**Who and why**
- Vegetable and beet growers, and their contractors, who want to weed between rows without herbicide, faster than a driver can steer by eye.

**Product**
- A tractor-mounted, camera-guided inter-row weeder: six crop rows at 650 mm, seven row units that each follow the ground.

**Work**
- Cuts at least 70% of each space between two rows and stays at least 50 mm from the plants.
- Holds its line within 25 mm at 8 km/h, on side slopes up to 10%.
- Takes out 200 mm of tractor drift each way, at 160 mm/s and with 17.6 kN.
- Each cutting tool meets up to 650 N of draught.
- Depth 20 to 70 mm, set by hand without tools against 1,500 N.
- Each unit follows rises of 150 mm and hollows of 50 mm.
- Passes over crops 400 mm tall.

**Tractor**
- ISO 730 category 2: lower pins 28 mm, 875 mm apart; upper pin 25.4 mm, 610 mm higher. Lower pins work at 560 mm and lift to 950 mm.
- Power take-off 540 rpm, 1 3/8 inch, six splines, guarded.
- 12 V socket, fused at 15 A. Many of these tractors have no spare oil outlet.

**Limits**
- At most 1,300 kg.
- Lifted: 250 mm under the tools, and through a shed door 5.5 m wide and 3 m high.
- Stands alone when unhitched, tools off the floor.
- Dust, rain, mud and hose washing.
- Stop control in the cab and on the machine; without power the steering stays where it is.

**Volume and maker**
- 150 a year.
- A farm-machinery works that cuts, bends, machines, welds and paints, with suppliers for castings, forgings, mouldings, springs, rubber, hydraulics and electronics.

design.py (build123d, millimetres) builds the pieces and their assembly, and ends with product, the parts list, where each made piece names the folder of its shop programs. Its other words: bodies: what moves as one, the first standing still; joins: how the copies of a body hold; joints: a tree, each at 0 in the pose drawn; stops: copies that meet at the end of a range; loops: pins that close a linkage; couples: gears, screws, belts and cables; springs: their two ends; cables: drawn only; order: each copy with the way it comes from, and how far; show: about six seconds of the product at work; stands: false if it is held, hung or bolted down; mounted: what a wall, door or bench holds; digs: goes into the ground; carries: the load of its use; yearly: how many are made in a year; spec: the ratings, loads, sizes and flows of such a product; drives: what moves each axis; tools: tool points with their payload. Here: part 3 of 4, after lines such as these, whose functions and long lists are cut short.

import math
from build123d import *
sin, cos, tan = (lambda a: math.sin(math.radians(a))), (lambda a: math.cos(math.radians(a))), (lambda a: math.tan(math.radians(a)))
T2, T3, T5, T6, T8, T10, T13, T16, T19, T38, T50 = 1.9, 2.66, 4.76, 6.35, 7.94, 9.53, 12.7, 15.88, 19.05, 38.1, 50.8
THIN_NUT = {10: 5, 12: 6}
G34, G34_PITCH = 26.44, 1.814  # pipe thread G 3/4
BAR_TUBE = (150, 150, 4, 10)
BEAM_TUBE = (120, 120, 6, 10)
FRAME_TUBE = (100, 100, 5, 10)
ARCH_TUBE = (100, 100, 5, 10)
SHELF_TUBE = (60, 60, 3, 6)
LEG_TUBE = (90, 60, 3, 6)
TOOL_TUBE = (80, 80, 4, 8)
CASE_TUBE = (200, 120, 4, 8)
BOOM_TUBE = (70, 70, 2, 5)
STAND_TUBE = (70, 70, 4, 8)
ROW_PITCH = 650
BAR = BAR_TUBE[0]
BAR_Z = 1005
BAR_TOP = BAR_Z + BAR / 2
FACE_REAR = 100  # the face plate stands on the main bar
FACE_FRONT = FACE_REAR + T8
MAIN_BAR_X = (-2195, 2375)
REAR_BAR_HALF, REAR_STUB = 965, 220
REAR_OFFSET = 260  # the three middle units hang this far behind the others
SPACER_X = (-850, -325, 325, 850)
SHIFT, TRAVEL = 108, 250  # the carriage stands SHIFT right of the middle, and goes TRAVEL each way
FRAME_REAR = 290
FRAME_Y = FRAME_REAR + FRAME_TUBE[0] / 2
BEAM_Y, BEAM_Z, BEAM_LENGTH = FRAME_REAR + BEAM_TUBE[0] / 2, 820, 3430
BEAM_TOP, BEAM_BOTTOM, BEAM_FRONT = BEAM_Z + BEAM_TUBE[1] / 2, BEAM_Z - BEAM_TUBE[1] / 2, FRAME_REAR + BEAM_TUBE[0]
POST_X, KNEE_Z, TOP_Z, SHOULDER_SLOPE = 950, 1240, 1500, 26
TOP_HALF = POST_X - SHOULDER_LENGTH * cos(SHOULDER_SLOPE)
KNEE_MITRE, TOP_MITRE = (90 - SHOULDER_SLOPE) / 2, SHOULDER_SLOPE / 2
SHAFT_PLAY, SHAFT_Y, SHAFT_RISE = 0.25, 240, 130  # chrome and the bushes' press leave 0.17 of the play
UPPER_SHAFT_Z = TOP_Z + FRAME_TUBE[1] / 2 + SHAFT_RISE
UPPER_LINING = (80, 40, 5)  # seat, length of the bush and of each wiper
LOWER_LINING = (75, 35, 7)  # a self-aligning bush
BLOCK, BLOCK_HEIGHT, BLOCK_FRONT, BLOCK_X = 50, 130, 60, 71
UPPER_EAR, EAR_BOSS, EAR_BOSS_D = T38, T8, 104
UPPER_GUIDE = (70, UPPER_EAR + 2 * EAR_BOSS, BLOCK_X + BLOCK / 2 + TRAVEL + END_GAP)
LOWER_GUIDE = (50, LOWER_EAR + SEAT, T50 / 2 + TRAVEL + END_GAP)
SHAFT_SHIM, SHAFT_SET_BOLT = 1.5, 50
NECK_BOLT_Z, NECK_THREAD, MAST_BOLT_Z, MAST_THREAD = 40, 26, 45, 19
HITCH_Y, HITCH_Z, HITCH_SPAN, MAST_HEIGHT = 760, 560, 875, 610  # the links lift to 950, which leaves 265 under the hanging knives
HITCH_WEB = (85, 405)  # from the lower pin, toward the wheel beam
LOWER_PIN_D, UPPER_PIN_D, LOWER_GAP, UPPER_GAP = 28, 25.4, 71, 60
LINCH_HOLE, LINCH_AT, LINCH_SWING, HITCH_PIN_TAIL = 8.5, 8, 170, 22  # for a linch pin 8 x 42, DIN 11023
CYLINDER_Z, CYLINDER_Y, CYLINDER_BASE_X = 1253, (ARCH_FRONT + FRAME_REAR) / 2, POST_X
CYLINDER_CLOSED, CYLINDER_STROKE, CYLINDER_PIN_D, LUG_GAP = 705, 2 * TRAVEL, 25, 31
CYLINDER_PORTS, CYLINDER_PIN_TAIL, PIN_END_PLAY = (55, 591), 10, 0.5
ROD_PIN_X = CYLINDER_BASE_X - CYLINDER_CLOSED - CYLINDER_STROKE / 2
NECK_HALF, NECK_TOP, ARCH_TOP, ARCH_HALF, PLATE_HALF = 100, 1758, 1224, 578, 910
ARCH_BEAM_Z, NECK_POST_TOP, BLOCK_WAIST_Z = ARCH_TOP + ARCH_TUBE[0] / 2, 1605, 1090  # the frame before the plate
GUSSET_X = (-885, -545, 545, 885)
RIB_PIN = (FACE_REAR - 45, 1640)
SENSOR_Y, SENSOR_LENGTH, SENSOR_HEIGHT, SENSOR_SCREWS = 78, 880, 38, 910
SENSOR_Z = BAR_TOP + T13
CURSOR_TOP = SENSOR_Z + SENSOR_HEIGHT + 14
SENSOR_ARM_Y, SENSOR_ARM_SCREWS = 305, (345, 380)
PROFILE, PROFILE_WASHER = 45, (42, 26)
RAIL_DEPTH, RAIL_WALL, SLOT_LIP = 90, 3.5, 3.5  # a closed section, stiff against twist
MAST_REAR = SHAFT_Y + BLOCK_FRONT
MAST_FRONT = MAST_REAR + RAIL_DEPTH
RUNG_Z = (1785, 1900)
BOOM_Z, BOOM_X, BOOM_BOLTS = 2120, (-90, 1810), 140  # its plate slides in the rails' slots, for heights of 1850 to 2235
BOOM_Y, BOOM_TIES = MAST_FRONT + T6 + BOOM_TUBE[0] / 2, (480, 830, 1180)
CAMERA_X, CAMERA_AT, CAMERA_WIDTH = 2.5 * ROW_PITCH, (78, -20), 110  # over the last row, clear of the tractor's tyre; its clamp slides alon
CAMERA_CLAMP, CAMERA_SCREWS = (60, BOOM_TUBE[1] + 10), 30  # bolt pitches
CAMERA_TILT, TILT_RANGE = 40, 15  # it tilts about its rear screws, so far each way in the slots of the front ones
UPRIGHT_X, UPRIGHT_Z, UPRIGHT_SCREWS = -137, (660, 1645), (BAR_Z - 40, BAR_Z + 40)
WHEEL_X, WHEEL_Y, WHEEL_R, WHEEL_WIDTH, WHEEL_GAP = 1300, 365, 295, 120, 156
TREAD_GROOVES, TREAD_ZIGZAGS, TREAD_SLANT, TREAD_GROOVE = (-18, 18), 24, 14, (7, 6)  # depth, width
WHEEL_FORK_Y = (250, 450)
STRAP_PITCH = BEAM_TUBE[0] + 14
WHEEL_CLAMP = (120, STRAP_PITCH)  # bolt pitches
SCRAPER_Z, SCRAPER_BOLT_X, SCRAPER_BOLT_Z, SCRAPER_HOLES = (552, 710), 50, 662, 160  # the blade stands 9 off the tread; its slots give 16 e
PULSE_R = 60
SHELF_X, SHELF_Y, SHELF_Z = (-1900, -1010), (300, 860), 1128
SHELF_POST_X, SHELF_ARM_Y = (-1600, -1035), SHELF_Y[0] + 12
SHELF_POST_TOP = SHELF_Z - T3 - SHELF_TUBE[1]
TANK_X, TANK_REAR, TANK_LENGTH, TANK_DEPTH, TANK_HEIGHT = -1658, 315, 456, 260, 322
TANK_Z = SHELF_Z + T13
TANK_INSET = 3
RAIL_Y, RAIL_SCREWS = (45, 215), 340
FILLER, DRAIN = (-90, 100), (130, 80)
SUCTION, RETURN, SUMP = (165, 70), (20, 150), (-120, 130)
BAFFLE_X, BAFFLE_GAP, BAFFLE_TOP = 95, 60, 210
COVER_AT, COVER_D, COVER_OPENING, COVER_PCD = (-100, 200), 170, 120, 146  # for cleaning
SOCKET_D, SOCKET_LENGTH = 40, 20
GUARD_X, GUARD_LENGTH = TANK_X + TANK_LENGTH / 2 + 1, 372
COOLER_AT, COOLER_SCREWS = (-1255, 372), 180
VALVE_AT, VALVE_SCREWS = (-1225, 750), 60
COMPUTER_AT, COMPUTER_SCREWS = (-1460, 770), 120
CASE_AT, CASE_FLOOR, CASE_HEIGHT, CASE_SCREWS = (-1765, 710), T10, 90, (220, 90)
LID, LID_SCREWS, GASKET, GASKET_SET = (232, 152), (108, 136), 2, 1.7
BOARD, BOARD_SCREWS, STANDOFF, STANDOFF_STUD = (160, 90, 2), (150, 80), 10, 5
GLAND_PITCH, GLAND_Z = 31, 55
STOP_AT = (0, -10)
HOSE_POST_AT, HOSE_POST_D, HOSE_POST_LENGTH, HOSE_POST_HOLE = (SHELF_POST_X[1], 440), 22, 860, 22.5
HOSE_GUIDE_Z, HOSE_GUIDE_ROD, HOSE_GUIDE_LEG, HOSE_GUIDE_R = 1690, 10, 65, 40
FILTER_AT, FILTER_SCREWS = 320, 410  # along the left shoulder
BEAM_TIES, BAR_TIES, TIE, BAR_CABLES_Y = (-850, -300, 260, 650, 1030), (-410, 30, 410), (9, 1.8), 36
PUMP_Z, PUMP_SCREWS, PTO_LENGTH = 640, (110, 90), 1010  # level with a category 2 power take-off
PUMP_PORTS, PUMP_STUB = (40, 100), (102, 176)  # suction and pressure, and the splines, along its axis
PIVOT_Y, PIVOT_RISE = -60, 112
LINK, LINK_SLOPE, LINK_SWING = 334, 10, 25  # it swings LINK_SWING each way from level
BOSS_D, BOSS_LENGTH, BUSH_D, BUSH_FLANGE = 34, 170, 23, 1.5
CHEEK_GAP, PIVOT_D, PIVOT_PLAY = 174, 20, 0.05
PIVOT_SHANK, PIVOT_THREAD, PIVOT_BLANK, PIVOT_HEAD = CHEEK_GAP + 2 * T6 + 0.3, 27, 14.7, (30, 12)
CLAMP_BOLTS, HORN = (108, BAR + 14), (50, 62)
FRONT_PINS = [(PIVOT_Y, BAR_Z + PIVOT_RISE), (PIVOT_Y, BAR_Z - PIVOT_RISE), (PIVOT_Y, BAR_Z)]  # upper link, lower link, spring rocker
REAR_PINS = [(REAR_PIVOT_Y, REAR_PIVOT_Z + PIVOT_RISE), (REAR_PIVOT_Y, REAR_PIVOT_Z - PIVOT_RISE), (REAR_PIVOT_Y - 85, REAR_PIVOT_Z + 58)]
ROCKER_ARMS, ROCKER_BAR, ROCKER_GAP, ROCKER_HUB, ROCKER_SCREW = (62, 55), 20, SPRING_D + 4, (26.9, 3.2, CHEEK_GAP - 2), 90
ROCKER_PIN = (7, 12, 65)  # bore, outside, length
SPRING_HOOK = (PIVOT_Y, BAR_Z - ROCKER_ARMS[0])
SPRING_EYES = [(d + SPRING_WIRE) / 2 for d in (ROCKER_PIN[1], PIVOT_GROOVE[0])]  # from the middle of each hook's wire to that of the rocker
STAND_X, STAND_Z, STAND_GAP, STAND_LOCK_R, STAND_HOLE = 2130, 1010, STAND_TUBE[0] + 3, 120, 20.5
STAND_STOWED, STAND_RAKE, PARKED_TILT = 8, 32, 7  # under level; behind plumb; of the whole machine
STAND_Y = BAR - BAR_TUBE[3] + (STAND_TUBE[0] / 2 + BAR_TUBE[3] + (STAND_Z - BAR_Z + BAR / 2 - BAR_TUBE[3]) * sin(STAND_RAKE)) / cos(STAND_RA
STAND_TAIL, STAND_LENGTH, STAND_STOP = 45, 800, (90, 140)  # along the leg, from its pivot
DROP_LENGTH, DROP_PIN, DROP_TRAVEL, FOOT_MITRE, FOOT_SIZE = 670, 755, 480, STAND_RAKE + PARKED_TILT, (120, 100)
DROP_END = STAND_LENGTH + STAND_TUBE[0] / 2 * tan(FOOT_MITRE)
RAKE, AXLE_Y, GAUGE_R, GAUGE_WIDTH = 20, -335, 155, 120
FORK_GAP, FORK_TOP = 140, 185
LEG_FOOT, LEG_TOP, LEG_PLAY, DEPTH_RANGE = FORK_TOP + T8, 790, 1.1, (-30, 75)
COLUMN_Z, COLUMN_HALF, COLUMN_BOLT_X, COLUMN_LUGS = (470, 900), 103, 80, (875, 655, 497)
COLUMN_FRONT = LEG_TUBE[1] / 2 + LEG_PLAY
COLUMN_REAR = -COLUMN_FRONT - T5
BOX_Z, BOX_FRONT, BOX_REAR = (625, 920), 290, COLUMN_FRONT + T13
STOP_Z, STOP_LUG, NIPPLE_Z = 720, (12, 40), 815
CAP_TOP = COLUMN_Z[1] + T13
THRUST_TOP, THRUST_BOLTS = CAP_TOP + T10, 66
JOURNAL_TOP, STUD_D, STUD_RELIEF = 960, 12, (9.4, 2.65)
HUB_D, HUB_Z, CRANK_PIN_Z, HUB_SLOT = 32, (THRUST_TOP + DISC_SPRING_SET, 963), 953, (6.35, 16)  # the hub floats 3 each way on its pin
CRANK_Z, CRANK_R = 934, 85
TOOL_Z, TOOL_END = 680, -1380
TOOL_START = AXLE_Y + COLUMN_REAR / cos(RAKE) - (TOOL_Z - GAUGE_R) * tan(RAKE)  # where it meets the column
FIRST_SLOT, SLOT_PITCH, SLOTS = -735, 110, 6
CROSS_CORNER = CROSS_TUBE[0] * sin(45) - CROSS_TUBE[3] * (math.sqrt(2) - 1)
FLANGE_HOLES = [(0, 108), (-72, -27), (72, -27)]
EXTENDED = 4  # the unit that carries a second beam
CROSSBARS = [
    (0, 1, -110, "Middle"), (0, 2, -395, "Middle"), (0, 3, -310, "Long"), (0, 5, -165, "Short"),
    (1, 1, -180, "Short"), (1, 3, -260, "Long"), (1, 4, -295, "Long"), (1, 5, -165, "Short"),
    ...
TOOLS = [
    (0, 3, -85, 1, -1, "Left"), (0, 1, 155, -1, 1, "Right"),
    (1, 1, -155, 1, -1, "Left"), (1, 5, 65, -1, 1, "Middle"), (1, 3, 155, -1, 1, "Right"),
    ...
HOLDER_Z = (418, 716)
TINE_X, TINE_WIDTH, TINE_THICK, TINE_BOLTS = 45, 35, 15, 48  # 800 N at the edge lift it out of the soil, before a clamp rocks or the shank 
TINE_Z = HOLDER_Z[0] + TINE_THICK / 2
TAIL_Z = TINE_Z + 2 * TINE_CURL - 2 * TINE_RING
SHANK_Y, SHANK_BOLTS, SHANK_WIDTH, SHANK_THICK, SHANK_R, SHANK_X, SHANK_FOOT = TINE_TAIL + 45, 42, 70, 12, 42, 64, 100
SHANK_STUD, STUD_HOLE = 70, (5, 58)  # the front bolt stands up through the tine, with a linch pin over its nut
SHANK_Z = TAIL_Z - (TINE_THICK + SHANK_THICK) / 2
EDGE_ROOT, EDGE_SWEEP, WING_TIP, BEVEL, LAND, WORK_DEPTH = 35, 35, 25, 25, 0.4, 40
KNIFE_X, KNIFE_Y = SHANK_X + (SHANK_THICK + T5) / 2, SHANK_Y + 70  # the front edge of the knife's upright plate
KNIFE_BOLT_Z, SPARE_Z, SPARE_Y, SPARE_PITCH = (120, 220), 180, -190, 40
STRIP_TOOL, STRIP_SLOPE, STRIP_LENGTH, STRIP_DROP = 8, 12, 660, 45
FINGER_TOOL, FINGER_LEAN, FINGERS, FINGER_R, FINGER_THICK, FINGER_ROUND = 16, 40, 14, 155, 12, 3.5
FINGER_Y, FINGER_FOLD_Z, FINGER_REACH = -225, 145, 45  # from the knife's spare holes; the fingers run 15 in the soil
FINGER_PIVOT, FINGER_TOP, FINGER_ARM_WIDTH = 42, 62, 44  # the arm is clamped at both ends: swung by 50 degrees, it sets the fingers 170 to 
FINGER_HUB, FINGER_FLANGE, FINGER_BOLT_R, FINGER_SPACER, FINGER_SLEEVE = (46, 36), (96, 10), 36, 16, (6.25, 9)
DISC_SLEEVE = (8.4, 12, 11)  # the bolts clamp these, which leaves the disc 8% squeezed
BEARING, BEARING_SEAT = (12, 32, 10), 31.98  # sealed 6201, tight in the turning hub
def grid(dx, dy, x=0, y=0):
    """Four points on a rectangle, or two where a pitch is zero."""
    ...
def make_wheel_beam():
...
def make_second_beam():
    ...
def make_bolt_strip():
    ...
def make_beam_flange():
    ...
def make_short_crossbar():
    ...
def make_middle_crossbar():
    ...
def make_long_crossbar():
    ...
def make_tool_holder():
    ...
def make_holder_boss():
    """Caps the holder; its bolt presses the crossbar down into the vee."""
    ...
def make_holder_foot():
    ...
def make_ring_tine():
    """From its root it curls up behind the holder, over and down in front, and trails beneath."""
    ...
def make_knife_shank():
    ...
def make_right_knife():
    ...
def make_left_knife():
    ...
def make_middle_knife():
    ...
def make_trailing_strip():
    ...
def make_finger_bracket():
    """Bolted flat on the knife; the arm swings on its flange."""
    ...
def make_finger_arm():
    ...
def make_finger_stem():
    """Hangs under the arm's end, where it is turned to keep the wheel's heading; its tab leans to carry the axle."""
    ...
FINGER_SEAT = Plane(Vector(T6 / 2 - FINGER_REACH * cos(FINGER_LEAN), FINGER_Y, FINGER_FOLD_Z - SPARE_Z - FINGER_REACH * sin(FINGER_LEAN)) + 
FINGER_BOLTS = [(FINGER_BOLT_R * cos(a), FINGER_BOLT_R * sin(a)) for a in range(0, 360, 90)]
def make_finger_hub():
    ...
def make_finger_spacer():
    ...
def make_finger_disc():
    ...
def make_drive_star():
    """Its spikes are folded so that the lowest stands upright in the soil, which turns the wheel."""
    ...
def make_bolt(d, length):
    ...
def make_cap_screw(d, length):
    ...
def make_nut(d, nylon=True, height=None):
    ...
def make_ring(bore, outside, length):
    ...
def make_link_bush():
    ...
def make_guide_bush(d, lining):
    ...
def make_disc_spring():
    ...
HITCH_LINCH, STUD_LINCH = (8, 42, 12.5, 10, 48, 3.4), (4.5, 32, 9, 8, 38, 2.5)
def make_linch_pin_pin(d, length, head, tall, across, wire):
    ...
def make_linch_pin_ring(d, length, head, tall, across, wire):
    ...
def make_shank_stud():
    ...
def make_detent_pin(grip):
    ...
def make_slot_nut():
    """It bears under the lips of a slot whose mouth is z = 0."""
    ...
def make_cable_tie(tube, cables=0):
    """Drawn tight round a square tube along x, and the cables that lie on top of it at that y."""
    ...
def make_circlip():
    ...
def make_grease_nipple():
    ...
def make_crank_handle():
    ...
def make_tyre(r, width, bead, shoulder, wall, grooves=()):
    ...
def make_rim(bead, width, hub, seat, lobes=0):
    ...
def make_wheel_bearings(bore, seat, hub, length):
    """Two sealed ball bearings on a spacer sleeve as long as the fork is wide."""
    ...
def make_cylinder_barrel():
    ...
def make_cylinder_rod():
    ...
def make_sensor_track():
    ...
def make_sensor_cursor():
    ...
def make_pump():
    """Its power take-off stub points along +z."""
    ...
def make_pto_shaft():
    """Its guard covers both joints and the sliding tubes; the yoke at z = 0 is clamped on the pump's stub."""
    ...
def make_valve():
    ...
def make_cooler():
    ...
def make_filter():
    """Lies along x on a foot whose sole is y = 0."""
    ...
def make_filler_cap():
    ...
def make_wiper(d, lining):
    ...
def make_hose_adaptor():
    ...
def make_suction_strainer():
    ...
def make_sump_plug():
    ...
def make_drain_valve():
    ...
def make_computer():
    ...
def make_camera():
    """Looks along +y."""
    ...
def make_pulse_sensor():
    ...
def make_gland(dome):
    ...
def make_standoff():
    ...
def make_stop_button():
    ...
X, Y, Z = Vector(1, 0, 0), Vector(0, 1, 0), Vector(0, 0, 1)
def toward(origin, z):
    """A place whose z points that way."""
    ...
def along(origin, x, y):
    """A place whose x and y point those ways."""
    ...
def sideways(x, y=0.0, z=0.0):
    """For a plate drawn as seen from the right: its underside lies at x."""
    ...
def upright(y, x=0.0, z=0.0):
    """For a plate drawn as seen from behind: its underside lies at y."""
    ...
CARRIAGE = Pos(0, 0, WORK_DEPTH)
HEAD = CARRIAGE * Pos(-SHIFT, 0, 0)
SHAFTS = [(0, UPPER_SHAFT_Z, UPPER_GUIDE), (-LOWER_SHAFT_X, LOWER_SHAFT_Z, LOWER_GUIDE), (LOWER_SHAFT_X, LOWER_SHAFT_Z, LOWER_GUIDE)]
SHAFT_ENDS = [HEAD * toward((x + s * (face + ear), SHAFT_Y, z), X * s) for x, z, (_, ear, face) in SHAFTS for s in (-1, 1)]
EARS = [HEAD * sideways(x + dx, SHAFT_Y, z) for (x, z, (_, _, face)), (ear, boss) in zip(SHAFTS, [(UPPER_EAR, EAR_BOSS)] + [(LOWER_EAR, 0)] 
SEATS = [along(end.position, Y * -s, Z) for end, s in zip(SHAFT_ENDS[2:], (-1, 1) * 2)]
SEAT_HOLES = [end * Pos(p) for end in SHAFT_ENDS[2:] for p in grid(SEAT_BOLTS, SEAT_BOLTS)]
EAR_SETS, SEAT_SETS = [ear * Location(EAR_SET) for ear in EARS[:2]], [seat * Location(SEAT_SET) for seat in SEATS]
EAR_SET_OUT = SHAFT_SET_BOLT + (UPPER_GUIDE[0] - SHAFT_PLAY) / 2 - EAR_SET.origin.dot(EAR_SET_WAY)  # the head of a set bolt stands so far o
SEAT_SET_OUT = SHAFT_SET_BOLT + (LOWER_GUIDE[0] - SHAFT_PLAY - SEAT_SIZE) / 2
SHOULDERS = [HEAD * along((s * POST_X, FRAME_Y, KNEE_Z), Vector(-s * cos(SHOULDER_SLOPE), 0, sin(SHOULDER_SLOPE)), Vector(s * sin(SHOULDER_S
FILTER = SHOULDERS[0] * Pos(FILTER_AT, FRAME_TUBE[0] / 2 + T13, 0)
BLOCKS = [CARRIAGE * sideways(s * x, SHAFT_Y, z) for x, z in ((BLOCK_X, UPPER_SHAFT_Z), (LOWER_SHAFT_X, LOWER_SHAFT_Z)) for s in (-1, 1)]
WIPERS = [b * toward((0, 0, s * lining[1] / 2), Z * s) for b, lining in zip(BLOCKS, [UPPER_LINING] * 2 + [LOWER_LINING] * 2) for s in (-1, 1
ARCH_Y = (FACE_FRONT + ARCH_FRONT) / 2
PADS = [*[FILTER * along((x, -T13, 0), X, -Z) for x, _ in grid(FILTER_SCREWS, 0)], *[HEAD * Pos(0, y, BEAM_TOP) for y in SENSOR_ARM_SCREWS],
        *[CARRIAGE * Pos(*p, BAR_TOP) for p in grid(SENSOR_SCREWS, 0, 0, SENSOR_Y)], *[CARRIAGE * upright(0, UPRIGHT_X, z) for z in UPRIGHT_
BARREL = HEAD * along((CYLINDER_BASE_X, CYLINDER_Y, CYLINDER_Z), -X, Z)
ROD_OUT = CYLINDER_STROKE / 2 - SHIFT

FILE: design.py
LOWER_PINS = [*[HEAD * along((s * (HITCH_SPAN / 2 + LOWER_GAP / 2 + T13), HITCH_Y, HITCH_Z), Z, Y * -s) for s in (-1, 1)], CARRIAGE * along((LOWER_GAP / 2 + T13, *RIB_PIN), Z, -Y)]
UPPER_PIN = HEAD * along((UPPER_GAP / 2 + T10, HITCH_Y, HITCH_Z + MAST_HEIGHT), Z, -Y)
STRUT = Vector(0, BEAM_Y - HITCH_Y, BEAM_Z - HITCH_Z).normalized()
CYLINDER_PINS = [CARRIAGE * along((x, CYLINDER_Y, CYLINDER_Z + LUG_GAP / 2 + T13), -X, -Y) for x in (CYLINDER_BASE_X - SHIFT, ROD_PIN_X)]
PUMP = HEAD * along((0, FRAME_REAR, PUMP_Z), -X, Z)
WHEELS = [HEAD * Pos(s * WHEEL_X, 0, 0) for s in (-1, 1)]
WHEEL_AXLE = sideways(0, WHEEL_Y, WHEEL_R)
SCRAPER_BOLTS = [w * upright(WHEEL_FORK_Y[0] - T16 - T5, s * SCRAPER_BOLT_X, SCRAPER_BOLT_Z) for w in WHEELS for s in (-1, 1)]
PULSE = WHEELS[1] * toward((WHEEL_GAP / 2 + T8, WHEEL_Y, WHEEL_R + PULSE_R), X)
SHELF = HEAD * Pos(0, 0, SHELF_Z)
TANK = HEAD * Pos(TANK_X, TANK_REAR, TANK_Z)
TANK_BOLTS = [p for y in RAIL_Y for p in grid(RAIL_SCREWS, 0, TANK_X, TANK_REAR + y)]
SOCKETS = [TANK * Pos(*FILLER, TANK_HEIGHT), TANK * along((TANK_INSET - TANK_LENGTH / 2, *DRAIN), Z, Y), *[TANK * toward((x, TANK_DEPTH - TANK_INSET, z), Y) for x, z in (SUCTION, RETURN)],
           TANK * toward((*SUMP, 0), -Z)]
STRAINER = TANK * along((SUCTION[0], TANK_DEPTH - TANK_INSET + SOCKET_LENGTH, SUCTION[1]), X, -Z)
COVER = TANK * along((COVER_AT[0], TANK_DEPTH - TANK_INSET, COVER_AT[1]), -X, Z)
COOLER, VALVE, COMPUTER, CASE = SHELF * Pos(*COOLER_AT, T3), SHELF * Pos(VALVE_AT), SHELF * Pos(COMPUTER_AT), SHELF * Pos(CASE_AT)
RIM_TOP = CASE_FLOOR + CASE_HEIGHT + T6
LID_TOP = RIM_TOP + GASKET_SET + T3
GLANDS = [CASE * toward((x, CASE_TUBE[1] / 2, CASE_FLOOR + GLAND_Z), Y) for x in GLAND_X]
STOP_SOCKET = CASE * toward((CASE_TUBE[0] / 2, 0, CASE_FLOOR + GLAND_Z), X)
CAMERA_BRACKET = CARRIAGE * Pos(CAMERA_X, BOOM_Y + BOOM_TUBE[0] / 2, BOOM_Z)
CAMERA = CAMERA_BRACKET * Location((0, *CAMERA_AT), (-CAMERA_TILT, 0, 0))
CAMERA_SIDES = [CAMERA * toward((x, y, 0), X * x) for y, _ in grid(CAMERA_SCREWS, 0) for x, _ in grid(CAMERA_WIDTH + 2 * T5, 0)]
# Where a bolt's head or a nut bears on a profile; z points out of it, x across it
ON_UPRIGHT = [CARRIAGE * upright(-T13 - PROFILE, UPRIGHT_X, z) for z in UPRIGHT_SCREWS]
ON_BLOCKS = [CARRIAGE * along((x, MAST_FRONT, z), -X, Z) for x, z in grid(2 * BLOCK_X, 2 * MAST_BOLT_Z, 0, UPPER_SHAFT_Z)]
UNDER_RUNGS = [CARRIAGE * upright(MAST_REAR, s * BLOCK_X, z) for z in RUNG_Z for s in (-1, 1)]
UNDER_BOOM = [CARRIAGE * along((x, MAST_FRONT, z), -X, Z) for x, z in grid(2 * BLOCK_X, -BOOM_BOLTS, 0, BOOM_Z)]
# A stand's x runs along its stowed leg, its z to the right
STANDS = [CARRIAGE * sideways(s * STAND_X, STAND_Y, STAND_Z) * Rot(0, 0, -STAND_STOWED) for s in (-1, 1)]
LOCK_PINS, DROP_PINS = ([stand * toward((at, 0, s * grip / 2), Z * s) for stand, s in zip(STANDS, (-1, 1))] for at, grip in ((STAND_LOCK_R, STAND_GAP + 2 * T8), (DROP_PIN, STAND_TUBE[1])))

UNITS = [CARRIAGE * Pos(ROW_PITCH * k, -REAR_OFFSET if abs(k) < 2 else 0, 0) for k in range(-3, 4)]
LINKS = [u * Location((0, *p), (LINK_SLOPE, 0, 0)) * Rot(0, over, 0) for u in UNITS for p, over in zip(FRONT_PINS, (0, 180))]
BOSSES = [link * toward((0, y, 0), X) for link in LINKS for y in (0, -LINK)]
COLUMNS = [u * Location((0, AXLE_Y, GAUGE_R), (RAKE, 0, 0)) for u in UNITS]
LINCHED = {"Lower hitch pin": LOWER_PINS, "Upper hitch pin": [UPPER_PIN]}
LINCH_PINS = [pin * along(((PIN_SIZES[name][0] - PIN_PLAY) / 2, 0, -PIN_SIZES[name][1] - LINCH_AT), -Y, -Z) for name, pins in LINCHED.items() for pin in pins]
PIVOTS = [u * toward((-CHEEK_GAP / 2 - T6, *p), -X) for u in UNITS for p in FRONT_PINS + REAR_PINS]
PIVOT_ENDS = [p * toward((0, 0, -PIVOT_SHANK), -Z) for p in PIVOTS]
ROCKERS = [u * sideways(0, *FRONT_PINS[2]) for u in UNITS]
ROCKER_SEATS = [u * upright(PIVOT_Y - ROCKER_BAR / 2, z=BAR_Z + ROCKER_ARMS[1]) for u in UNITS]
SPRING_WAY = (Vector(0, *REAR_PINS[2]) - Vector(0, *SPRING_HOOK)).normalized()
SPRINGS = [u * along(Vector(0, *SPRING_HOOK) - SPRING_WAY * SPRING_EYES[0], X.cross(SPRING_WAY), X) for u in UNITS]
SECOND = UNITS[EXTENDED] * Pos(0, TOOL_END - T10 - TOOL_START, 0)
CARRIERS = [*UNITS, SECOND]
HOLDERS = [UNITS[u] * Pos(x, FIRST_SLOT - SLOT_PITCH * slot, 0) for u, slot, x, *_ in TOOLS]
TINES = [h * Pos(TINE_X * tool[3], 0, 0) for h, tool in zip(HOLDERS, TOOLS)]
SHANKS = [t * Location((0, SHANK_Y, 0), (0, 0, 90 - 90 * tool[4])) for t, tool in zip(TINES, TOOLS)]
STUDS = [t * along((0, SHANK_Y + SHANK_BOLTS / 2, SHANK_Z - SHANK_THICK / 2), -Y, -X) for t in TINES]
STUD_PINS = [stud * along((6, 0, -STUD_HOLE[1]), -Y, -Z) for stud in STUDS]
KNIVES = [t * Pos(KNIFE_X * tool[4], KNIFE_Y, -WORK_DEPTH) for t, tool in zip(TINES, TOOLS)]
STRIP, FINGER_ARM = (TINES[n] * Pos(KNIFE_X + s * T5 / 2, KNIFE_Y + SPARE_Y, SPARE_Z) for n, s in ((STRIP_TOOL, -1), (FINGER_TOOL, 1)))
FINGER_CLAMPS = [FINGER_ARM * Pos(FINGER_PIVOT, y, FINGER_TOP + T6 / 2) for y in (0, FINGER_Y)]
FINGER_AXLE = FINGER_ARM * Location(FINGER_SEAT)
FINGER_WHEEL = FINGER_AXLE * Pos(0, 0, FINGER_SPACER)


def crossbars(kind):
    return [CARRIERS[u] * Location((x, FIRST_SLOT - SLOT_PITCH * slot, TOOL_Z), (45, 0, 0)) for u, slot, x, length in CROSSBARS if length == kind]


def knives(kind):
    return [place for place, tool in zip(KNIVES, TOOLS) if tool[5] == kind]


def raised(places, by):
    return [place * Pos(0, 0, by) for place in places]


def under_shelf(*points, washer=0):
    return [SHELF * toward((*p, -T3 - washer), -Z) for p in points]


def each(places, piece):
    return [place * piece for place in places]


if __name__ == "__main__":
    assembly = Compound(children=[
        # headstock
        HEAD * Pos(-BEAM_LENGTH / 2, BEAM_Y, BEAM_Z) * make_wheel_beam(),  # Wheel beam-1
        *each([HEAD * sideways(x, BEAM_Y, BEAM_Z) for x in (-BEAM_LENGTH / 2 - T10, BEAM_LENGTH / 2)], make_beam_end()),  # Beam end
        *each([HEAD * along((s * POST_X, FRAME_Y, BEAM_TOP), Z, X * s) for s in (-1, 1)], make_post()),  # Post
        *each(SHOULDERS, make_shoulder()),  # Shoulder
        HEAD * along((-TOP_HALF, FRAME_Y, TOP_Z), X, Z) * make_top_tube(),  # Top tube-1
        *each([HEAD * along((s * (POST_X - FRAME_TUBE[0] / 2), FRAME_REAR + FRAME_TUBE[3] + T8 * (s < 0), KNEE_Z - FRAME_TUBE[0] / 2 * tan(KNEE_MITRE)), X * -s, Z) for s in (-1, 1)], make_knee_gusset()),  # Knee gusset
        *each(EARS[:2], make_upper_shaft_ear()),  # Upper shaft ear
        *each([ear * Pos(0, 0, z) for ear in EARS[:2] for z in (-EAR_BOSS, UPPER_EAR)], make_ear_boss()),  # Ear boss
        *each(EARS[2:], make_lower_shaft_ear()),  # Lower shaft ear
        HEAD * toward((0, SHAFT_Y, UPPER_SHAFT_Z), X) * make_upper_guide_shaft(),  # Upper guide shaft-1

        *each([HEAD * toward((x, SHAFT_Y, z), X) for x, z, _ in SHAFTS[1:]], make_lower_guide_shaft()),  # Lower guide shaft
        *each(SEATS, make_shaft_seat()),  # Shaft seat
        *each(SEAT_HOLES, make_ring(13, 24, 2.5)),  # Seat washer
        *each(raised(SEAT_HOLES, 2.5), make_bolt(12, 40)),  # Seat bolt
        *each(raised(SHAFT_ENDS, -SHAFT_SHIM), make_ring(17, 24, SHAFT_SHIM)),  # Shaft shim
        *each(SHAFT_ENDS, make_shaft_washer()),  # Shaft washer
        *each([p * Pos(0, 0, T8) for p in SHAFT_ENDS], make_bolt(16, 35)),  # Shaft bolt
        *each(raised(EAR_SETS, EAR_SET_OUT), make_bolt(12, SHAFT_SET_BOLT)),  # Ear set bolt
        *each(EAR_SETS, make_nut(12, False, THIN_NUT[12])),  # Ear lock nut
        *each(raised(SEAT_SETS, SEAT_SET_OUT), make_bolt(10, SHAFT_SET_BOLT)),  # Seat set bolt
        *each(SEAT_SETS, make_nut(10, False, THIN_NUT[10])),  # Seat lock nut
        *each([HEAD * sideways(s * HITCH_SPAN / 2 + dx, HITCH_Y, HITCH_Z) for s in (-1, 1) for dx in (-LOWER_GAP / 2 - T13, LOWER_GAP / 2)], make_lower_hitch_plate()),  # Lower hitch plate
        *each([HEAD * along((s * HITCH_SPAN / 2, HITCH_Y, HITCH_Z), X, STRUT) * Pos(0, HITCH_WEB[0], -T5 / 2) for s in (-1, 1)], make_hitch_web()),  # Hitch web
        *each([HEAD * sideways(dx, HITCH_Y, HITCH_Z + MAST_HEIGHT) for dx in (-UPPER_GAP / 2 - T10, UPPER_GAP / 2)], make_upper_hitch_plate()),  # Upper hitch plate
        *each(LOWER_PINS, make_lower_hitch_pin()),  # Lower hitch pin
        UPPER_PIN * make_upper_hitch_pin(),  # Upper hitch pin-1
        *each(CYLINDER_PINS, make_cylinder_pin()),  # Cylinder pin
        *each(LINCH_PINS, make_linch_pin_pin(*HITCH_LINCH)),  # Linch pin
        *each(LINCH_PINS, make_linch_pin_ring(*HITCH_LINCH)),  # Linch ring
        *each([pin * toward((0, 0, -PIN_SIZES["Cylinder pin"][1] - PIN_END_PLAY - 0.05), -Z) for pin in CYLINDER_PINS], make_circlip()),  # Circlip
        *each(PADS, make_screw_pad()),  # Screw pad
        *each([HEAD * Location((x, BEAM_Y, BEAM_Z), (0, 180, 0)) for x in BEAM_TIES], make_cable_tie(BEAM_TUBE)),  # Beam cable tie
        *each([CARRIAGE * Pos(x, BAR / 2, BAR_Z) for x in BAR_TIES], make_cable_tie(BAR_TUBE, BAR_CABLES_Y - BAR / 2)),  # Bar cable tie
        *each([CARRIAGE * Location((x, CYLINDER_Y, CYLINDER_Z + dz), (0, 0, turn)) for x, turn in ((CYLINDER_BASE_X - SHIFT, 0), (ROD_PIN_X, 180)) for dz in (-LUG_GAP / 2 - T13, LUG_GAP / 2)], make_cylinder_lug()),  # Cylinder lug
        BARREL * make_cylinder_barrel(),  # Cylinder barrel-1
        BARREL * Pos(ROD_OUT, 0, 0) * make_cylinder_rod(),  # Cylinder rod-1
        PUMP * Pos(0, 0, -T10) * make_pump_plate(),  # Pump plate-1
        PUMP * make_pump(),  # Pump-1
        PUMP * Pos(0, 0, PUMP_STUB[0]) * make_pto_shaft(),  # PTO shaft-1
        *each([PUMP * toward((*p, -T10), -Z) for p in grid(*PUMP_SCREWS)], make_bolt(10, 25)),  # Pump bolt
        FILTER * make_filter(),  # Filter-1
        *each([FILTER * toward((x, 6, 0), Y) for x, _ in grid(FILTER_SCREWS, 0)], make_bolt(8, 16)),  # Filter bolt
        HEAD * Pos(0, 0, BEAM_TOP + T13) * make_sensor_arm(),  # Sensor arm-1
        *each([HEAD * Pos(0, y, BEAM_TOP + T13 + T5) for y in SENSOR_ARM_SCREWS], make_bolt(8, 16)),  # Sensor arm bolt
        HEAD * Pos(0, SENSOR_Y, SENSOR_Z) * make_sensor_cursor(),  # Sensor cursor-1
        HEAD * Pos(0, SENSOR_Y, CURSOR_TOP + T5) * make_bolt(6, 12),  # Cursor bolt-1
        # frame wheels
        *each([w * Pos(0, BEAM_Y, BEAM_BOTTOM - T13) for w in WHEELS], make_wheel_fork_top()),  # Wheel fork top
        *each([w * sideways(x, WHEEL_Y, WHEEL_R) for w in WHEELS for x in (-WHEEL_GAP / 2 - T8, WHEEL_GAP / 2)], make_wheel_fork_cheek()),  # Wheel fork cheek
        *each([w * toward((*p, BEAM_BOTTOM - T13), -Z) for w in WHEELS for p in grid(*WHEEL_CLAMP, 0, BEAM_Y)], make_bolt(12, 170)),  # Wheel clamp bolt
        *each([w * Pos(*p, BEAM_TOP + T13) for w in WHEELS for p in grid(*WHEEL_CLAMP, 0, BEAM_Y)], make_nut(12)),  # Wheel clamp nut
        *each([w * upright(WHEEL_FORK_Y[0], z=SCRAPER_BOLT_Z) for w in WHEELS], make_scraper_carrier()),  # Scraper carrier
        *each([w * upright(WHEEL_FORK_Y[0] - T16, z=SCRAPER_BOLT_Z) for w in WHEELS], make_scraper()),  # Scraper
        *each(SCRAPER_BOLTS, make_ring(17, 30, 3)),  # Scraper washer
        *each([p * Pos(0, 0, 3) for p in SCRAPER_BOLTS], make_bolt(16, 25)),  # Scraper bolt
        *each([w * WHEEL_AXLE for w in WHEELS], make_tyre(WHEEL_R, WHEEL_WIDTH, 178, 28, 7, TREAD_GROOVES)),  # Frame tyre
        *each([w * WHEEL_AXLE for w in WHEELS], make_rim(178, WHEEL_WIDTH, WHEEL_GAP - 50, 52, 8)),  # Frame rim
        *each([w * WHEEL_AXLE for w in WHEELS], make_wheel_bearings(20, 52, WHEEL_GAP - 50, WHEEL_GAP)),  # Frame wheel bearings
        *each([w * toward((-WHEEL_GAP / 2 - T8, WHEEL_Y, WHEEL_R), -X) for w in WHEELS], make_bolt(20, 200)),  # Frame axle
        *each([w * toward((WHEEL_GAP / 2 + T8, WHEEL_Y, WHEEL_R), X) for w in WHEELS], make_nut(20)),  # Frame axle nut
        PULSE * make_pulse_sensor(),  # Pulse sensor-1
        # shelf, tank, cooler, valve and controller
        SHELF * make_shelf(),  # Shelf-1
        *each([HEAD * along((x, SHELF_ARM_Y, SHELF_POST_TOP + SHELF_TUBE[1] / 2), Y, Z) for x in SHELF_POST_X], make_shelf_arm()),  # Shelf arm
        *each([HEAD * along((x, BEAM_Y, BEAM_TOP + T13), Z, X) for x in SHELF_POST_X], make_shelf_post()),  # Shelf post
        *each([HEAD * Pos(x, BEAM_Y, BEAM_TOP) for x in SHELF_POST_X], make_shelf_foot()),  # Shelf foot
        *each([*[HEAD * Pos(x, BEAM_Y, BEAM_BOTTOM - T13) for x in SHELF_POST_X], *[w * Pos(*p, BEAM_TOP) for w in WHEELS for p in grid(WHEEL_CLAMP[0], 0, 0, BEAM_Y)]], make_beam_strap()),  # Beam strap
        *each([HEAD * toward((*p, BEAM_BOTTOM - T13), -Z) for x in SHELF_POST_X for p in grid(0, STRAP_PITCH, x, BEAM_Y)], make_bolt(12, 150)),  # Shelf bolt
        TANK * make_tank_shell(),  # Tank shell-1
        TANK * make_tank_wall(),  # Tank wall-1
        TANK * sideways(BAFFLE_X) * make_tank_baffle(),  # Tank baffle-1
        COVER * make_cover_ring(),  # Cover ring-1
        COVER * Pos(0, 0, T10) * make_cover_gasket(),  # Cover gasket-1
        COVER * Pos(0, 0, T10 + GASKET_SET) * make_tank_cover(),  # Tank cover-1
        *each([COVER * Pos(*p, T10 + GASKET_SET + T5) for p in COVER_HOLES], make_bolt(6, 14)),  # Cover bolt
        *each([TANK * Pos(0, y, -T13) for y in RAIL_Y], make_tank_rail()),  # Tank rail
        *each(SOCKETS, make_tank_socket()),  # Tank socket
        *each(under_shelf(*TANK_BOLTS), make_ring(10.5, 20, 2)),  # Tank washer
        *each(under_shelf(*TANK_BOLTS, washer=2), make_bolt(10, 16)),  # Tank bolt
        SOCKETS[0] * Pos(0, 0, SOCKET_LENGTH) * make_filler_cap(),  # Filler cap-1
        SOCKETS[1] * Pos(0, 0, SOCKET_LENGTH) * make_drain_valve(),  # Drain valve-1
        STRAINER * make_suction_strainer(),  # Suction strainer-1
        SOCKETS[3] * Pos(0, 0, SOCKET_LENGTH) * make_hose_adaptor(),  # Hose adaptor-1
        SOCKETS[4] * Pos(0, 0, SOCKET_LENGTH) * make_sump_plug(),  # Sump plug-1
        SHELF * Pos(GUARD_X, TANK_REAR, 0) * make_cooler_guard(),  # Cooler guard-1
        SHELF * sideways(GUARD_X + GUARD_LENGTH - TANK_INSET - T3, TANK_REAR) * make_guard_end(),  # Guard end-1
        COOLER * make_cooler(),  # Oil cooler-1
        VALVE * make_valve(),  # Shift valve-1
        *each(under_shelf(*grid(COOLER_SCREWS, 0, *COOLER_AT), *grid(VALVE_SCREWS, 0, *VALVE_AT)), make_bolt(8, 16)),  # Oil unit bolt
        HEAD * Pos(*HOSE_POST_AT, SHELF_POST_TOP + SHELF_TUBE[2]) * make_hose_post(),  # Hose post-1
        HEAD * Pos(HOSE_POST_AT[0], HOSE_POST_AT[1] + HOSE_POST_D / 2, HOSE_GUIDE_Z) * make_hose_guide(),  # Hose guide-1
        HEAD * toward((*HOSE_POST_AT, SHELF_POST_TOP), -Z) * make_bolt(10, 20),  # Hose post bolt-1
        COMPUTER * make_computer(),  # Vision computer-1
        *each(under_shelf(*grid(*CASE_SCREWS, *CASE_AT), *grid(COMPUTER_SCREWS, 0, *COMPUTER_AT)), make_bolt(6, 12)),  # Electronics bolt
        CASE * make_case_floor(),  # Case floor-1
        CASE * Pos(0, 0, CASE_FLOOR) * make_case_wall(),  # Case wall-1
        CASE * Pos(0, 0, RIM_TOP - T6) * make_case_rim(),  # Case rim-1
        CASE * Pos(0, 0, RIM_TOP) * make_case_gasket(),  # Case gasket-1
        CASE * Pos(0, 0, LID_TOP - T3) * make_case_lid(),  # Case lid-1
        *each([CASE * Pos(*p, LID_TOP) for p in LID_HOLES], make_cap_screw(5, 12)),  # Lid screw
        CASE * Pos(*STOP_AT, LID_TOP) * make_stop_button(),  # Stop button-1
        CASE * Pos(*STOP_AT, LID_TOP - T3 - 6) * make_ring(22, 29, 6),  # Stop button nut-1
        *each([CASE * Pos(*p, CASE_FLOOR) for p in grid(*BOARD_SCREWS)], make_standoff()),  # Standoff
        CASE * Pos(0, 0, CASE_FLOOR + STANDOFF) * make_driver_board(),  # Driver board-1
        *each([CASE * Pos(*p, CASE_FLOOR + STANDOFF + BOARD[2]) for p in grid(*BOARD_SCREWS)], make_cap_screw(3, 6)),  # Board screw
        GLANDS[0] * make_gland(1),  # Tractor socket-1
        STOP_SOCKET * make_gland(1),  # Stop socket-1
        *each(GLANDS[1:], make_gland(4)),  # Cable gland
        # carriage
        CARRIAGE * Pos(MAIN_BAR_X[0], BAR / 2, BAR_Z) * make_main_bar(),  # Main bar-1
        CARRIAGE * Pos(-REAR_BAR_HALF, BAR / 2 - REAR_OFFSET, BAR_Z) * make_rear_bar(),  # Rear bar-1
        CARRIAGE * Pos(-REAR_BAR_HALF - REAR_STUB, BAR / 2 - REAR_OFFSET, BAR_Z) * make_rear_bar_stub(),  # Rear bar stub-1
        *each([CARRIAGE * along((x, 0, BAR_Z), -Y, X) for x in SPACER_X], make_bar_spacer()),  # Bar spacer
        *each([CARRIAGE * sideways(x, BAR / 2 - y, BAR_Z) for x, y in ((MAIN_BAR_X[0] - T5, 0), (MAIN_BAR_X[1], 0), (-REAR_BAR_HALF - REAR_STUB - T5, REAR_OFFSET), (REAR_BAR_HALF, REAR_OFFSET))], make_bar_cap()),  # Bar cap
        CARRIAGE * upright(FACE_FRONT) * make_face_plate(),  # Face plate-1
        CARRIAGE * along((0, ARCH_Y, ARCH_TOP), Z, X) * make_neck_post(),  # Neck post-1
        *each([CARRIAGE * along((s * ARCH_TUBE[0] / 2, ARCH_Y, ARCH_BEAM_Z), X * s, Z) for s in (-1, 1)], make_arch_beam()),  # Arch beam
        *each([CARRIAGE * sideways(x - T10 / 2, FACE_REAR, BAR_TOP) for x in GUSSET_X], make_gusset()),  # Gusset
        *each([CARRIAGE * sideways(x, *RIB_PIN) for x in (-LOWER_GAP / 2 - T13, LOWER_GAP / 2)], make_neck_rib()),  # Neck rib
        *each(BLOCKS[:2], make_upper_slide_block()),  # Upper slide block
        *each([b * Pos(0, 0, -T50 / 2) for b in BLOCKS[2:]], make_lower_slide_block()),  # Lower slide block
        *each(raised(BLOCKS[:2], -UPPER_LINING[1] / 2), make_guide_bush(UPPER_GUIDE[0], UPPER_LINING)),  # Upper bush
        *each(raised(BLOCKS[2:], -LOWER_LINING[1] / 2), make_guide_bush(LOWER_GUIDE[0], LOWER_LINING)),  # Lower bush
        *each(WIPERS[:4], make_wiper(UPPER_GUIDE[0], UPPER_LINING)),  # Upper wiper
        *each(WIPERS[4:], make_wiper(LOWER_GUIDE[0], LOWER_LINING)),  # Lower wiper
        *each([CARRIAGE * upright(FACE_REAR, x, z) for x, z in grid(2 * BLOCK_X, 2 * NECK_BOLT_Z, 0, UPPER_SHAFT_Z)], make_bolt(12, 30)),  # Neck bolt
        CARRIAGE * Pos(0, SENSOR_Y, SENSOR_Z) * make_sensor_track(),  # Sensor track-1
        *each([CARRIAGE * Pos(*p, SENSOR_Z + 4) for p in grid(SENSOR_SCREWS, 0, 0, SENSOR_Y)], make_bolt(8, 16)),  # Track bolt
        CARRIAGE * Pos(UPRIGHT_X, -T13 - PROFILE / 2, 0) * make_upright(),  # Upright-1
        *each([*ON_UPRIGHT, *ON_BLOCKS], make_profile_washer()),  # Profile washer
        *each(raised(ON_UPRIGHT, T5), make_bolt(8, 60)),  # Upright bolt
        *each([CARRIAGE * Pos(s * BLOCK_X, MAST_REAR + RAIL_DEPTH / 2, 0) for s in (-1, 1)], make_mast_rail()),  # Mast rail
        *each(raised(ON_BLOCKS, T5), make_bolt(8, 110)),  # Mast bolt
        *each([*UNDER_RUNGS, *UNDER_BOOM], make_slot_nut()),  # Slot nut
        *each([CARRIAGE * upright(MAST_REAR, z=z) for z in RUNG_Z], make_mast_rung()),  # Mast rung
        *each(raised(UNDER_RUNGS, T5), make_bolt(8, 16)),  # Rung bolt
        CARRIAGE * upright(MAST_FRONT + T6, z=BOOM_Z) * make_boom_plate(),  # Boom plate-1
        CARRIAGE * Pos(BOOM_X[0], BOOM_Y, BOOM_Z) * make_camera_boom(),  # Camera boom-1
        *each(raised(UNDER_BOOM, T6), make_bolt(8, 16)),  # Boom bolt
        *each([CARRIAGE * Pos(x, BOOM_Y, BOOM_Z) for x in BOOM_TIES], make_cable_tie(BOOM_TUBE)),  # Boom cable tie
        CAMERA_BRACKET * make_camera_bracket(),  # Camera bracket-1
        CAMERA_BRACKET * upright(-BOOM_TUBE[0]) * make_camera_strap(),  # Camera strap-1
        *each([CAMERA_BRACKET * toward((x, T5, z), Y) for x, z in grid(*CAMERA_CLAMP)], make_bolt(8, 100)),  # Camera clamp bolt
        *each([CAMERA_BRACKET * upright(-BOOM_TUBE[0] - T6, x, z) for x, z in grid(*CAMERA_CLAMP)], make_nut(8)),  # Camera clamp nut
        CAMERA * make_camera(),  # Camera-1
        *each(CAMERA_SIDES, make_ring(6.4, 12, 1.6)),  # Camera washer
        *each(raised(CAMERA_SIDES, 1.6), make_bolt(6, 16)),  # Camera bolt
        # parking stands
        *each([stand * Location((0, 0, z), (0, 0, STAND_STOWED)) for stand in STANDS for z in (-STAND_GAP / 2 - T8, STAND_GAP / 2)], make_stand_cheek()),  # Stand cheek
        *each([stand * along((STAND_STOP[0], STAND_TUBE[0] / 2, 0), X, -Z) for stand in STANDS], make_stand_stop()),  # Stand stop
        *each(STANDS, make_stand_leg()),  # Stand leg
        *each([stand * Pos(DROP_END - DROP_LENGTH, 0, 0) for stand in STANDS], make_drop_leg()),  # Drop leg
        *each([stand * Location((DROP_END, 0, 0), (0, 0, FOOT_MITRE)) * sideways(0) for stand in STANDS], make_stand_foot()),  # Stand foot
        *each([stand * toward((0, 0, -STAND_GAP / 2 - T8), -Z) for stand in STANDS], make_bolt(20, 120)),  # Stand bolt
        *each(raised(STANDS, STAND_GAP / 2 + T8), make_nut(20)),  # Stand nut
        *each(LOCK_PINS, make_detent_pin(STAND_GAP + 2 * T8)),  # Lock pin
        *each(DROP_PINS, make_detent_pin(STAND_TUBE[1])),  # Drop pin
        # parallelograms
        *each([u * Pos(0, 0, BAR_Z) for u in UNITS], make_front_bracket()),  # Front bracket
        *each([u * upright(y, x, BAR_Z) for y in (-T6, BAR + T13) for u in UNITS for x, _ in grid(CLAMP_BOLTS[0], 0)], make_clamp_strap()),  # Clamp strap
        *each([u * upright(-T6 - T13, x, z) for u in UNITS for x, z in grid(*CLAMP_BOLTS, 0, BAR_Z)], make_bolt(12, 200)),  # Clamp bolt
        *each([u * toward((x, BAR + T13, z), Y) for u in UNITS for x, z in grid(*CLAMP_BOLTS, 0, BAR_Z)], make_nut(12)),  # Clamp nut
        *each(LINKS, make_link()),  # Link
        *each(BOSSES, make_link_boss()),  # Link boss
        *each([link * Pos(0, -LINK / 2, -BOSS_D / 2 - T2) for link in LINKS], make_link_floor()),  # Link floor
        *each([b * toward((0, 0, s * BOSS_LENGTH / 2), Z * s) for b in BOSSES for s in (-1, 1)], make_link_bush()),  # Link bush
        *each(PIVOTS, make_pivot_bolt()),  # Pivot bolt
        *each(PIVOT_ENDS, make_ring(17, 30, 3)),  # Pivot washer
        *each(raised(PIVOT_ENDS, 3), make_nut(16)),  # Pivot nut
        *each([rocker * Pos(0, 0, z) for rocker in ROCKERS for z in (-ROCKER_GAP / 2 - T5, ROCKER_GAP / 2)], make_rocker_cheek()),  # Rocker cheek
        *each([rocker * Pos(0, ROCKER_ARMS[1], 0) for rocker in ROCKERS], make_rocker_bar()),  # Rocker bar
        *each([rocker * Pos(0, -ROCKER_ARMS[0], -ROCKER_PIN[2] / 2) for rocker in ROCKERS], make_ring(*ROCKER_PIN)),  # Rocker pin
        *each(ROCKERS, make_rocker_hub()),  # Rocker hub
        *each(raised(ROCKER_SEATS, ROCKER_SCREW + PIVOT_Y + T6 - ROCKER_BAR / 2), make_bolt(10, ROCKER_SCREW)),  # Rocker screw
        *each(ROCKER_SEATS, make_nut(10, False, THIN_NUT[10])),  # Rocker lock nut
        *each(SPRINGS, make_load_spring()),  # Load spring
        *each([c * sideways(-CHEEK_GAP / 2 - T6) for c in COLUMNS], make_left_box_cheek()),  # Left box cheek
        *each([c * sideways(CHEEK_GAP / 2) for c in COLUMNS], make_right_box_cheek()),  # Right box cheek
        *each([c * Pos(0, 0, BOX_Z[1]) for c in COLUMNS], make_box_top()),  # Box top
        *each([c * upright(BOX_REAR) for c in COLUMNS], make_box_back()),  # Box back
        # columns, depth screws and gauge wheels
        *each(COLUMNS, make_column()),  # Column
        *each([c * upright(COLUMN_FRONT - T5, s * COLUMN_BOLT_X, z) for c in COLUMNS for z in COLUMN_LUGS for s in (-1, 1)], make_bolt(12, 20)),  # Column bolt
        *each([c * upright(BOX_REAR, z=COLUMN_LUGS[2]) for c in COLUMNS], make_column_strap()),  # Column strap
        *each([c * upright(COLUMN_REAR, z=NIPPLE_Z) for c in COLUMNS], make_grease_nipple()),  # Grease nipple
        *each([c * Pos(0, 0, COLUMN_Z[1]) for c in COLUMNS], make_column_cap()),  # Column cap
        *each([c * Pos(0, 0, CAP_TOP) for c in COLUMNS], make_thrust_plate()),  # Thrust plate
        *each([c * Pos(*p, THRUST_TOP) for c in COLUMNS for p in grid(THRUST_BOLTS, 0)], make_bolt(10, 20)),  # Thrust bolt
        *each(COLUMNS, make_depth_screw()),  # Depth screw
        *each(raised(COLUMNS, THRUST_TOP), make_disc_spring()),  # Disc spring
        *each(COLUMNS, make_crank_hub()),  # Crank hub
        *each([c * Pos(0, 0, CRANK_Z) for c in COLUMNS], make_crank_arm()),  # Crank arm
        *each([c * sideways(-15, 0, CRANK_PIN_Z) for c in COLUMNS], make_ring(3.6, 6, 30)),  # Crank pin
        *each(raised(COLUMNS, HUB_Z[1]), make_ring(13, 24, 2.5)),  # Crank washer

        *each(raised(COLUMNS, HUB_Z[1] + 2.5), make_nut(STUD_D)),  # Crank nut
        *each([c * Pos(0, -CRANK_R, CRANK_Z + T8) for c in COLUMNS], make_crank_handle()),  # Crank handle
        *each(COLUMNS, make_wheel_leg()),  # Wheel leg
        *each([c * Pos(0, 0, LEG_TOP) for c in COLUMNS], make_leg_nut()),  # Leg nut
        *each([c * sideways(-T10 / 2, LEG_TUBE[1] / 2, STOP_Z) for c in COLUMNS], make_stop_lug()),  # Stop lug
        *each([c * Pos(0, 0, FORK_TOP) for c in COLUMNS], make_fork_bridge()),  # Fork bridge
        *each([c * sideways(x) for c in COLUMNS for x in (-FORK_GAP / 2 - T8, FORK_GAP / 2)], make_fork_arm()),  # Fork arm
        *each([c * sideways(0) for c in COLUMNS], make_tyre(GAUGE_R, GAUGE_WIDTH, 100, 22, 6)),  # Gauge tyre
        *each([c * sideways(0) for c in COLUMNS], make_rim(100, GAUGE_WIDTH, 100, 40)),  # Gauge rim
        *each([c * sideways(0) for c in COLUMNS], make_wheel_bearings(16, 40, 100, FORK_GAP)),  # Gauge wheel bearings
        *each([c * toward((-FORK_GAP / 2 - T8, 0, 0), -X) for c in COLUMNS], make_bolt(16, 180)),  # Gauge axle
        *each([c * toward((FORK_GAP / 2 + T8, 0, 0), X) for c in COLUMNS], make_nut(16)),  # Gauge axle nut
        # tool beams
        *each([u * along((0, TOOL_START, TOOL_Z), -Y, Z) for u in UNITS], make_tool_beam()),  # Tool beam
        SECOND * along((0, TOOL_START, TOOL_Z), -Y, Z) * make_second_beam(),  # Second beam-1
        *each([u * along((0, FIRST_SLOT - SLOT_PITCH * (SLOTS - 1) / 2, TOOL_Z + TOOL_TUBE[1] / 2), Y, -X) for u in CARRIERS], make_bolt_strip()),  # Bolt strip
        *each([*[u * upright(TOOL_END + T10, z=TOOL_Z) for u in UNITS], UNITS[EXTENDED] * upright(TOOL_END, z=TOOL_Z)], make_beam_flange()),  # Beam flange
        *each([UNITS[EXTENDED] * upright(TOOL_END - T10, x, TOOL_Z + z) for x, z in FLANGE_HOLES], make_bolt(12, 35)),  # Flange bolt
        *each([UNITS[EXTENDED] * toward((x, TOOL_END + T10, TOOL_Z + z), Y) for x, z in FLANGE_HOLES], make_nut(12)),  # Flange nut
        *each([u * Pos(0, FIRST_SLOT - SLOT_PITCH * i, TOOL_Z + CROSS_CORNER + 50) for u in CARRIERS for i in range(SLOTS)], make_bolt(16, 50)),  # Set bolt
        *each([u * Pos(0, FIRST_SLOT - SLOT_PITCH * i, TOOL_Z + TOOL_TUBE[1] / 2 + T16) for u in CARRIERS for i in range(SLOTS)], make_nut(16, False)),  # Lock nut
        *each(crossbars("Short"), make_short_crossbar()),  # Short crossbar
        *each(crossbars("Middle"), make_middle_crossbar()),  # Middle crossbar
        *each(crossbars("Long"), make_long_crossbar()),  # Long crossbar
        # tools
        *each([h * along((0, 0, HOLDER_Z[0]), Z, Y) for h in HOLDERS], make_tool_holder()),  # Tool holder
        *each([h * Location((0, 0, HOLDER_Z[0] - T16), (0, 0, 90 - 90 * tool[3])) for h, tool in zip(HOLDERS, TOOLS)], make_holder_foot()),  # Holder foot
        *each(raised(HOLDERS, HOLDER_Z[1]), make_holder_boss()),  # Holder boss
        *each(raised(HOLDERS, TOOL_Z + CROSS_CORNER + 35), make_bolt(12, 35)),  # Holder bolt
        *each(raised(HOLDERS, HOLDER_Z[1] + T13), make_nut(12, False, THIN_NUT[12])),  # Holder lock nut
        *each(TINES, make_ring_tine()),  # Ring tine
        *each([t * Pos(*p, TINE_Z + TINE_THICK / 2) for t in TINES for p in grid(0, TINE_BOLTS)], make_bolt(12, 30)),  # Tine bolt
        *each(SHANKS, make_knife_shank()),  # Knife shank
        *each([t * Pos(0, SHANK_Y - SHANK_BOLTS / 2, TAIL_Z + TINE_THICK / 2) for t in TINES], make_bolt(12, 30)),  # Shank bolt
        *each(STUDS, make_shank_stud()),  # Shank stud
        *each([t * Pos(0, SHANK_Y + SHANK_BOLTS / 2, TAIL_Z + TINE_THICK / 2) for t in TINES], make_nut(12)),  # Shank nut
        *each(STUD_PINS, make_linch_pin_pin(*STUD_LINCH)),  # Stud pin
        *each(STUD_PINS, make_linch_pin_ring(*STUD_LINCH)),  # Stud ring
        *each(knives("Right"), make_right_knife()),  # Right knife
        *each(knives("Left"), make_left_knife()),  # Left knife
        *each(knives("Middle"), make_middle_knife()),  # Middle knife
        *each([s * sideways(KNIFE_X + T5 / 2, 0, z) for s in SHANKS for z in KNIFE_BOLT_Z], make_bolt(12, 35)),  # Knife bolt
        *each([s * toward((SHANK_X - SHANK_THICK / 2, 0, z), -X) for s in SHANKS for z in KNIFE_BOLT_Z], make_nut(12)),  # Knife nut
        STRIP * Rot(STRIP_SLOPE, 0, 0) * make_trailing_strip(),  # Trailing strip-1
        FINGER_ARM * make_finger_bracket(),  # Finger bracket-1
        FINGER_CLAMPS[0] * make_finger_arm(),  # Finger arm-1
        FINGER_ARM * make_finger_stem(),  # Finger stem-1
        *each(raised(FINGER_CLAMPS, T8), make_bolt(12, 35)),  # Arm bolt
        *each([p * toward((0, 0, -T6), -Z) for p in FINGER_CLAMPS], make_nut(12)),  # Arm nut
        *each([p * sideways(t, y) for p, t in ((STRIP, T5), (FINGER_ARM, T6)) for y, _ in grid(SPARE_PITCH, 0)], make_bolt(10, 25)),  # Spare bolt
        *each([p * toward((-T5, y, 0), -X) for p in (STRIP, FINGER_ARM) for y, _ in grid(SPARE_PITCH, 0)], make_nut(10)),  # Spare nut
        *each([FINGER_AXLE, FINGER_WHEEL * Pos(0, 0, BEARING[2])], make_finger_spacer()),  # Finger spacer
        *each([FINGER_WHEEL * Pos(0, 0, z) for z in (0, FINGER_HUB[1] - BEARING[2])], make_ring(BEARING[0], 18.4, BEARING[2])),  # Bearing inner ring
        *each([FINGER_WHEEL * Pos(0, 0, z) for z in (0, FINGER_HUB[1] - BEARING[2])], make_ring(19, *BEARING[1:])),  # Bearing outer ring
        FINGER_WHEEL * make_finger_hub(),  # Finger hub-1
        FINGER_WHEEL * Pos(0, 0, FINGER_FLANGE[1]) * make_finger_disc(),  # Finger disc-1
        *each([FINGER_WHEEL * Pos(*p, FINGER_FLANGE[1]) for p in FINGER_BOLTS], make_ring(*DISC_SLEEVE)),  # Disc sleeve
        FINGER_WHEEL * Pos(0, 0, FINGER_FLANGE[1] + DISC_SLEEVE[2]) * make_drive_star(),  # Drive star-1
        *each([FINGER_WHEEL * Pos(*p, FINGER_FLANGE[1] + DISC_SLEEVE[2] + T3) for p in FINGER_BOLTS], make_bolt(8, 25)),  # Finger bolt
        FINGER_WHEEL * Pos(0, 0, FINGER_HUB[1]) * make_bolt(12, 75),  # Finger axle-1
        FINGER_AXLE * toward((0, 0, -T6), -Z) * make_nut(12),  # Finger axle nut-1
    ])


# ---------------------------------------------------------------- product

COUNT = len(UNITS)
HITCHED = ["Lower hitch pin-1", "Lower hitch pin-2", "Upper hitch pin-1"]
STEEL, MILD = "structural steel S355", "mild steel S235"
BLUE, BLACK, RED, ZINC = "#1f7fe0 paint", "#17181a paint", "#b8262e paint", "zinc steel"
LEFT, RIGHT, REAR, FRONT, BELOW, ABOVE = -X, X, -Y, Y, -Z, Z
UP_COLUMN, BEFORE_COLUMN = Vector(0, -sin(RAKE), cos(RAKE)), Vector(0, cos(RAKE), sin(RAKE))


def xyz(v):
    return [round(c, 4) for c in Vector(v)]


def point(place, *p):
    return xyz((place * Pos(*p or (0, 0, 0))).position)


def way(place, v=Z):
    return Vector(point(place, *v)) - place.position


def copies(name, first, last=None):
    return [f"{name}-{i}" for i in range(first, (last or first) + 1)]


def nth(name, k, per=1):
    """The copies of a piece that belong to the k-th of several like groups."""
    return copies(name, k * per + 1, (k + 1) * per)


def made(material, finish, *names):
    return {n: {"folder": n.lower().replace(" ", "_"), "material": material, "finish": finish} for n in names}


def standard(size, *names):
    return {n: {"bought": size, "finish": "steel" if size.startswith("BEARING") else ZINC} for n in names}


def unit(name, finish, material, grams, *threads):
    return {"bought": name, "finish": finish, "material": material, "grams": grams, **({"threads": list(threads)} if threads else {})}


def thread(male, d, pitch, start, end):
    return {"male": male, "d": d, "pitch": pitch, "from": list(start), "to": list(end)}


def tapped(d, pitch, depth, points):
    return [thread(False, d, pitch, (x, y, 0), (x, y, depth)) for x, y in points]


def axle(d, pitch, length, threaded, grams):
    return unit(f"hexagon bolt ISO 4014 M{d} x {length}, 8.8", ZINC, "steel", grams, thread(True, d, pitch, (0, 0, threaded - length), (0, 0, -length)))


CYLINDER = "double-acting oil cylinder, bore 50, rod 30, stroke 500, 25 mm eyes, ports in line with the pins, 180 bar"
SLIDE_SENSOR = "linear potentiometer with cursor, 800 mm, 10 kohm, IP67"
FRAME_WHEEL = "implement wheel 590 x 120 with hub, two sealed ball bearings and pulse ring, 600 kg"
GAUGE_WHEEL = "semi-pneumatic gauge wheel 310 x 120 with two sealed ball bearings, bore 16, 300 kg"
STOP_BUTTON = "mushroom stop button for a 22 mm hole, latching, one break contact 10 A, IP65"
LINCH, SMALL_LINCH = "linch pin 8 x 42, shaft up to 32, DIN 11023", "linch pin 4.5 x 32, shaft up to 20, DIN 11023"
PIPE_END = thread(True, G34, G34_PITCH, (0, 0, 0), (0, 0, -14))
GLAND_END = thread(True, 16, 1.5, (0, 0, 0), (0, 0, -7))

PIECES = {
    **made(STEEL, BLUE, "Wheel beam", "Beam end", "Post", "Shoulder", "Top tube", "Upper shaft ear", "Lower shaft ear", "Lower hitch plate", "Upper hitch plate", "Cylinder lug",
           "Hitch web", "Knee gusset", "Ear boss",
           "Pump plate", "Screw pad", "Shelf post", "Shelf foot", "Beam strap", "Main bar", "Rear bar", "Rear bar stub", "Bar spacer", "Bar cap", "Face plate", "Neck post", "Arch beam",
           "Gusset", "Neck rib", "Upper slide block", "Lower slide block", "Wheel leg", "Leg nut", "Stop lug", "Fork bridge", "Fork arm", "Tool holder", "Holder boss", "Holder foot",
           "Stand cheek", "Stand stop"),
    **made(STEEL, BLACK, "Wheel fork top", "Wheel fork cheek", "Scraper carrier", "Scraper", "Front bracket", "Clamp strap", "Link", "Link boss", "Link floor", "Left box cheek", "Right box cheek",
           "Box top", "Box back", "Column", "Column strap", "Column cap", "Tool beam", "Second beam", "Bolt strip", "Beam flange", "Knife shank", "Finger arm", "Drive star", "Shelf arm",
           "Finger bracket", "Finger stem", "Rocker cheek", "Rocker bar", "Rocker hub", "Stand leg"),
